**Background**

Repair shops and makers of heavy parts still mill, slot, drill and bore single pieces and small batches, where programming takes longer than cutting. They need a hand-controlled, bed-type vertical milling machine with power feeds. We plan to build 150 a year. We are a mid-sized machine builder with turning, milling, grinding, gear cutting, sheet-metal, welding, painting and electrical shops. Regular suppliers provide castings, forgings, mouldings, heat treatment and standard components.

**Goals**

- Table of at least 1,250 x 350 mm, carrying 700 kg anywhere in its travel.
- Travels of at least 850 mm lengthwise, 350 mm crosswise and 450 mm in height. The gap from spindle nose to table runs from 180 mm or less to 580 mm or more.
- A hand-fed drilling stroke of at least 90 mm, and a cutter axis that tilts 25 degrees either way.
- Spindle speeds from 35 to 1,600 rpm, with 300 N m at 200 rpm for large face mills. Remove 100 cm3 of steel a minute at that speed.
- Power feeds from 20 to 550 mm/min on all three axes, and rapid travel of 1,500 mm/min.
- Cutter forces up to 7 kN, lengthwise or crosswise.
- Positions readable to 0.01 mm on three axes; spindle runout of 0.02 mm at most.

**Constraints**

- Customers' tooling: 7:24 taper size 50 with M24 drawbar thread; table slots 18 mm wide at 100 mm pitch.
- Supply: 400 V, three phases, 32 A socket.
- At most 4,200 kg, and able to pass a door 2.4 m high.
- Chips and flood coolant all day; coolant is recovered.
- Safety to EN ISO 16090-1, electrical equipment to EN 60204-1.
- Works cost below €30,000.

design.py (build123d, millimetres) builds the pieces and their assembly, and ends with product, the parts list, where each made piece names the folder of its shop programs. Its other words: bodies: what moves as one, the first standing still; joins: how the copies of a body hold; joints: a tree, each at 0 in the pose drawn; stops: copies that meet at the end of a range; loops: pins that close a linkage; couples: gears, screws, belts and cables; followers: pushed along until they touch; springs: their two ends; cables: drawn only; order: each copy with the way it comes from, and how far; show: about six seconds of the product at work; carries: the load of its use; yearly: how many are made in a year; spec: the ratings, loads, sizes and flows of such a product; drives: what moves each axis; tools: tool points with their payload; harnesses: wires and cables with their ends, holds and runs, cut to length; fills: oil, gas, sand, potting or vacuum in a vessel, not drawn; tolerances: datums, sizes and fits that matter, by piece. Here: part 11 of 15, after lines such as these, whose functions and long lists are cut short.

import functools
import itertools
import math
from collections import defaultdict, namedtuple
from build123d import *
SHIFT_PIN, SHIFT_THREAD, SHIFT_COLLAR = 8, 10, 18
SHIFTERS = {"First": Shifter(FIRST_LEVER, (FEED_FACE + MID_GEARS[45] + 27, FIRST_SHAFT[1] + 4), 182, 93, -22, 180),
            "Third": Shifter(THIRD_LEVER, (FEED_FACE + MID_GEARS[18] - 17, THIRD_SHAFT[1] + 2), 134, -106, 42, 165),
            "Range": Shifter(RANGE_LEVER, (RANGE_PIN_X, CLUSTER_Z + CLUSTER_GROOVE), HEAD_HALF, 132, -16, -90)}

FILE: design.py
BEARING_NAMES = {"7018": ("spindle bearing 7018 AC P4", 1150), "7205": ("angular contact bearing 7205 B", 130),
                 "30206": ("taper roller bearing 30206", 230), "32909": ("taper roller bearing 32909", 190)}


def made(material, finish, **more):
    return {"material": material, "finish": finish, **more}


def bought(name, finish=None, grams=None, material="steel", **more):
    return {"bought": name, **({"finish": finish} if finish else {}), **({"grams": grams, "material": material} if grams else {}), **more}


def arm_thread(name):
    length = math.dist(SHIFTERS[name].pivot, SHIFTERS[name].pin)
    return female(SHIFT_THREAD, 1, (length, 0, -8), (length, 0, 0))


def male(d, pitch, start, end):
    """A thread between two heights on the piece's z, or between two points."""
    start, end = (list(p) if isinstance(p, tuple) else [0, 0, p] for p in (start, end))
    return {"male": True, "d": d, "pitch": pitch, "from": start, "to": end}


def female(d, pitch, start, end):
    return {**male(d, pitch, start, end), "male": False}
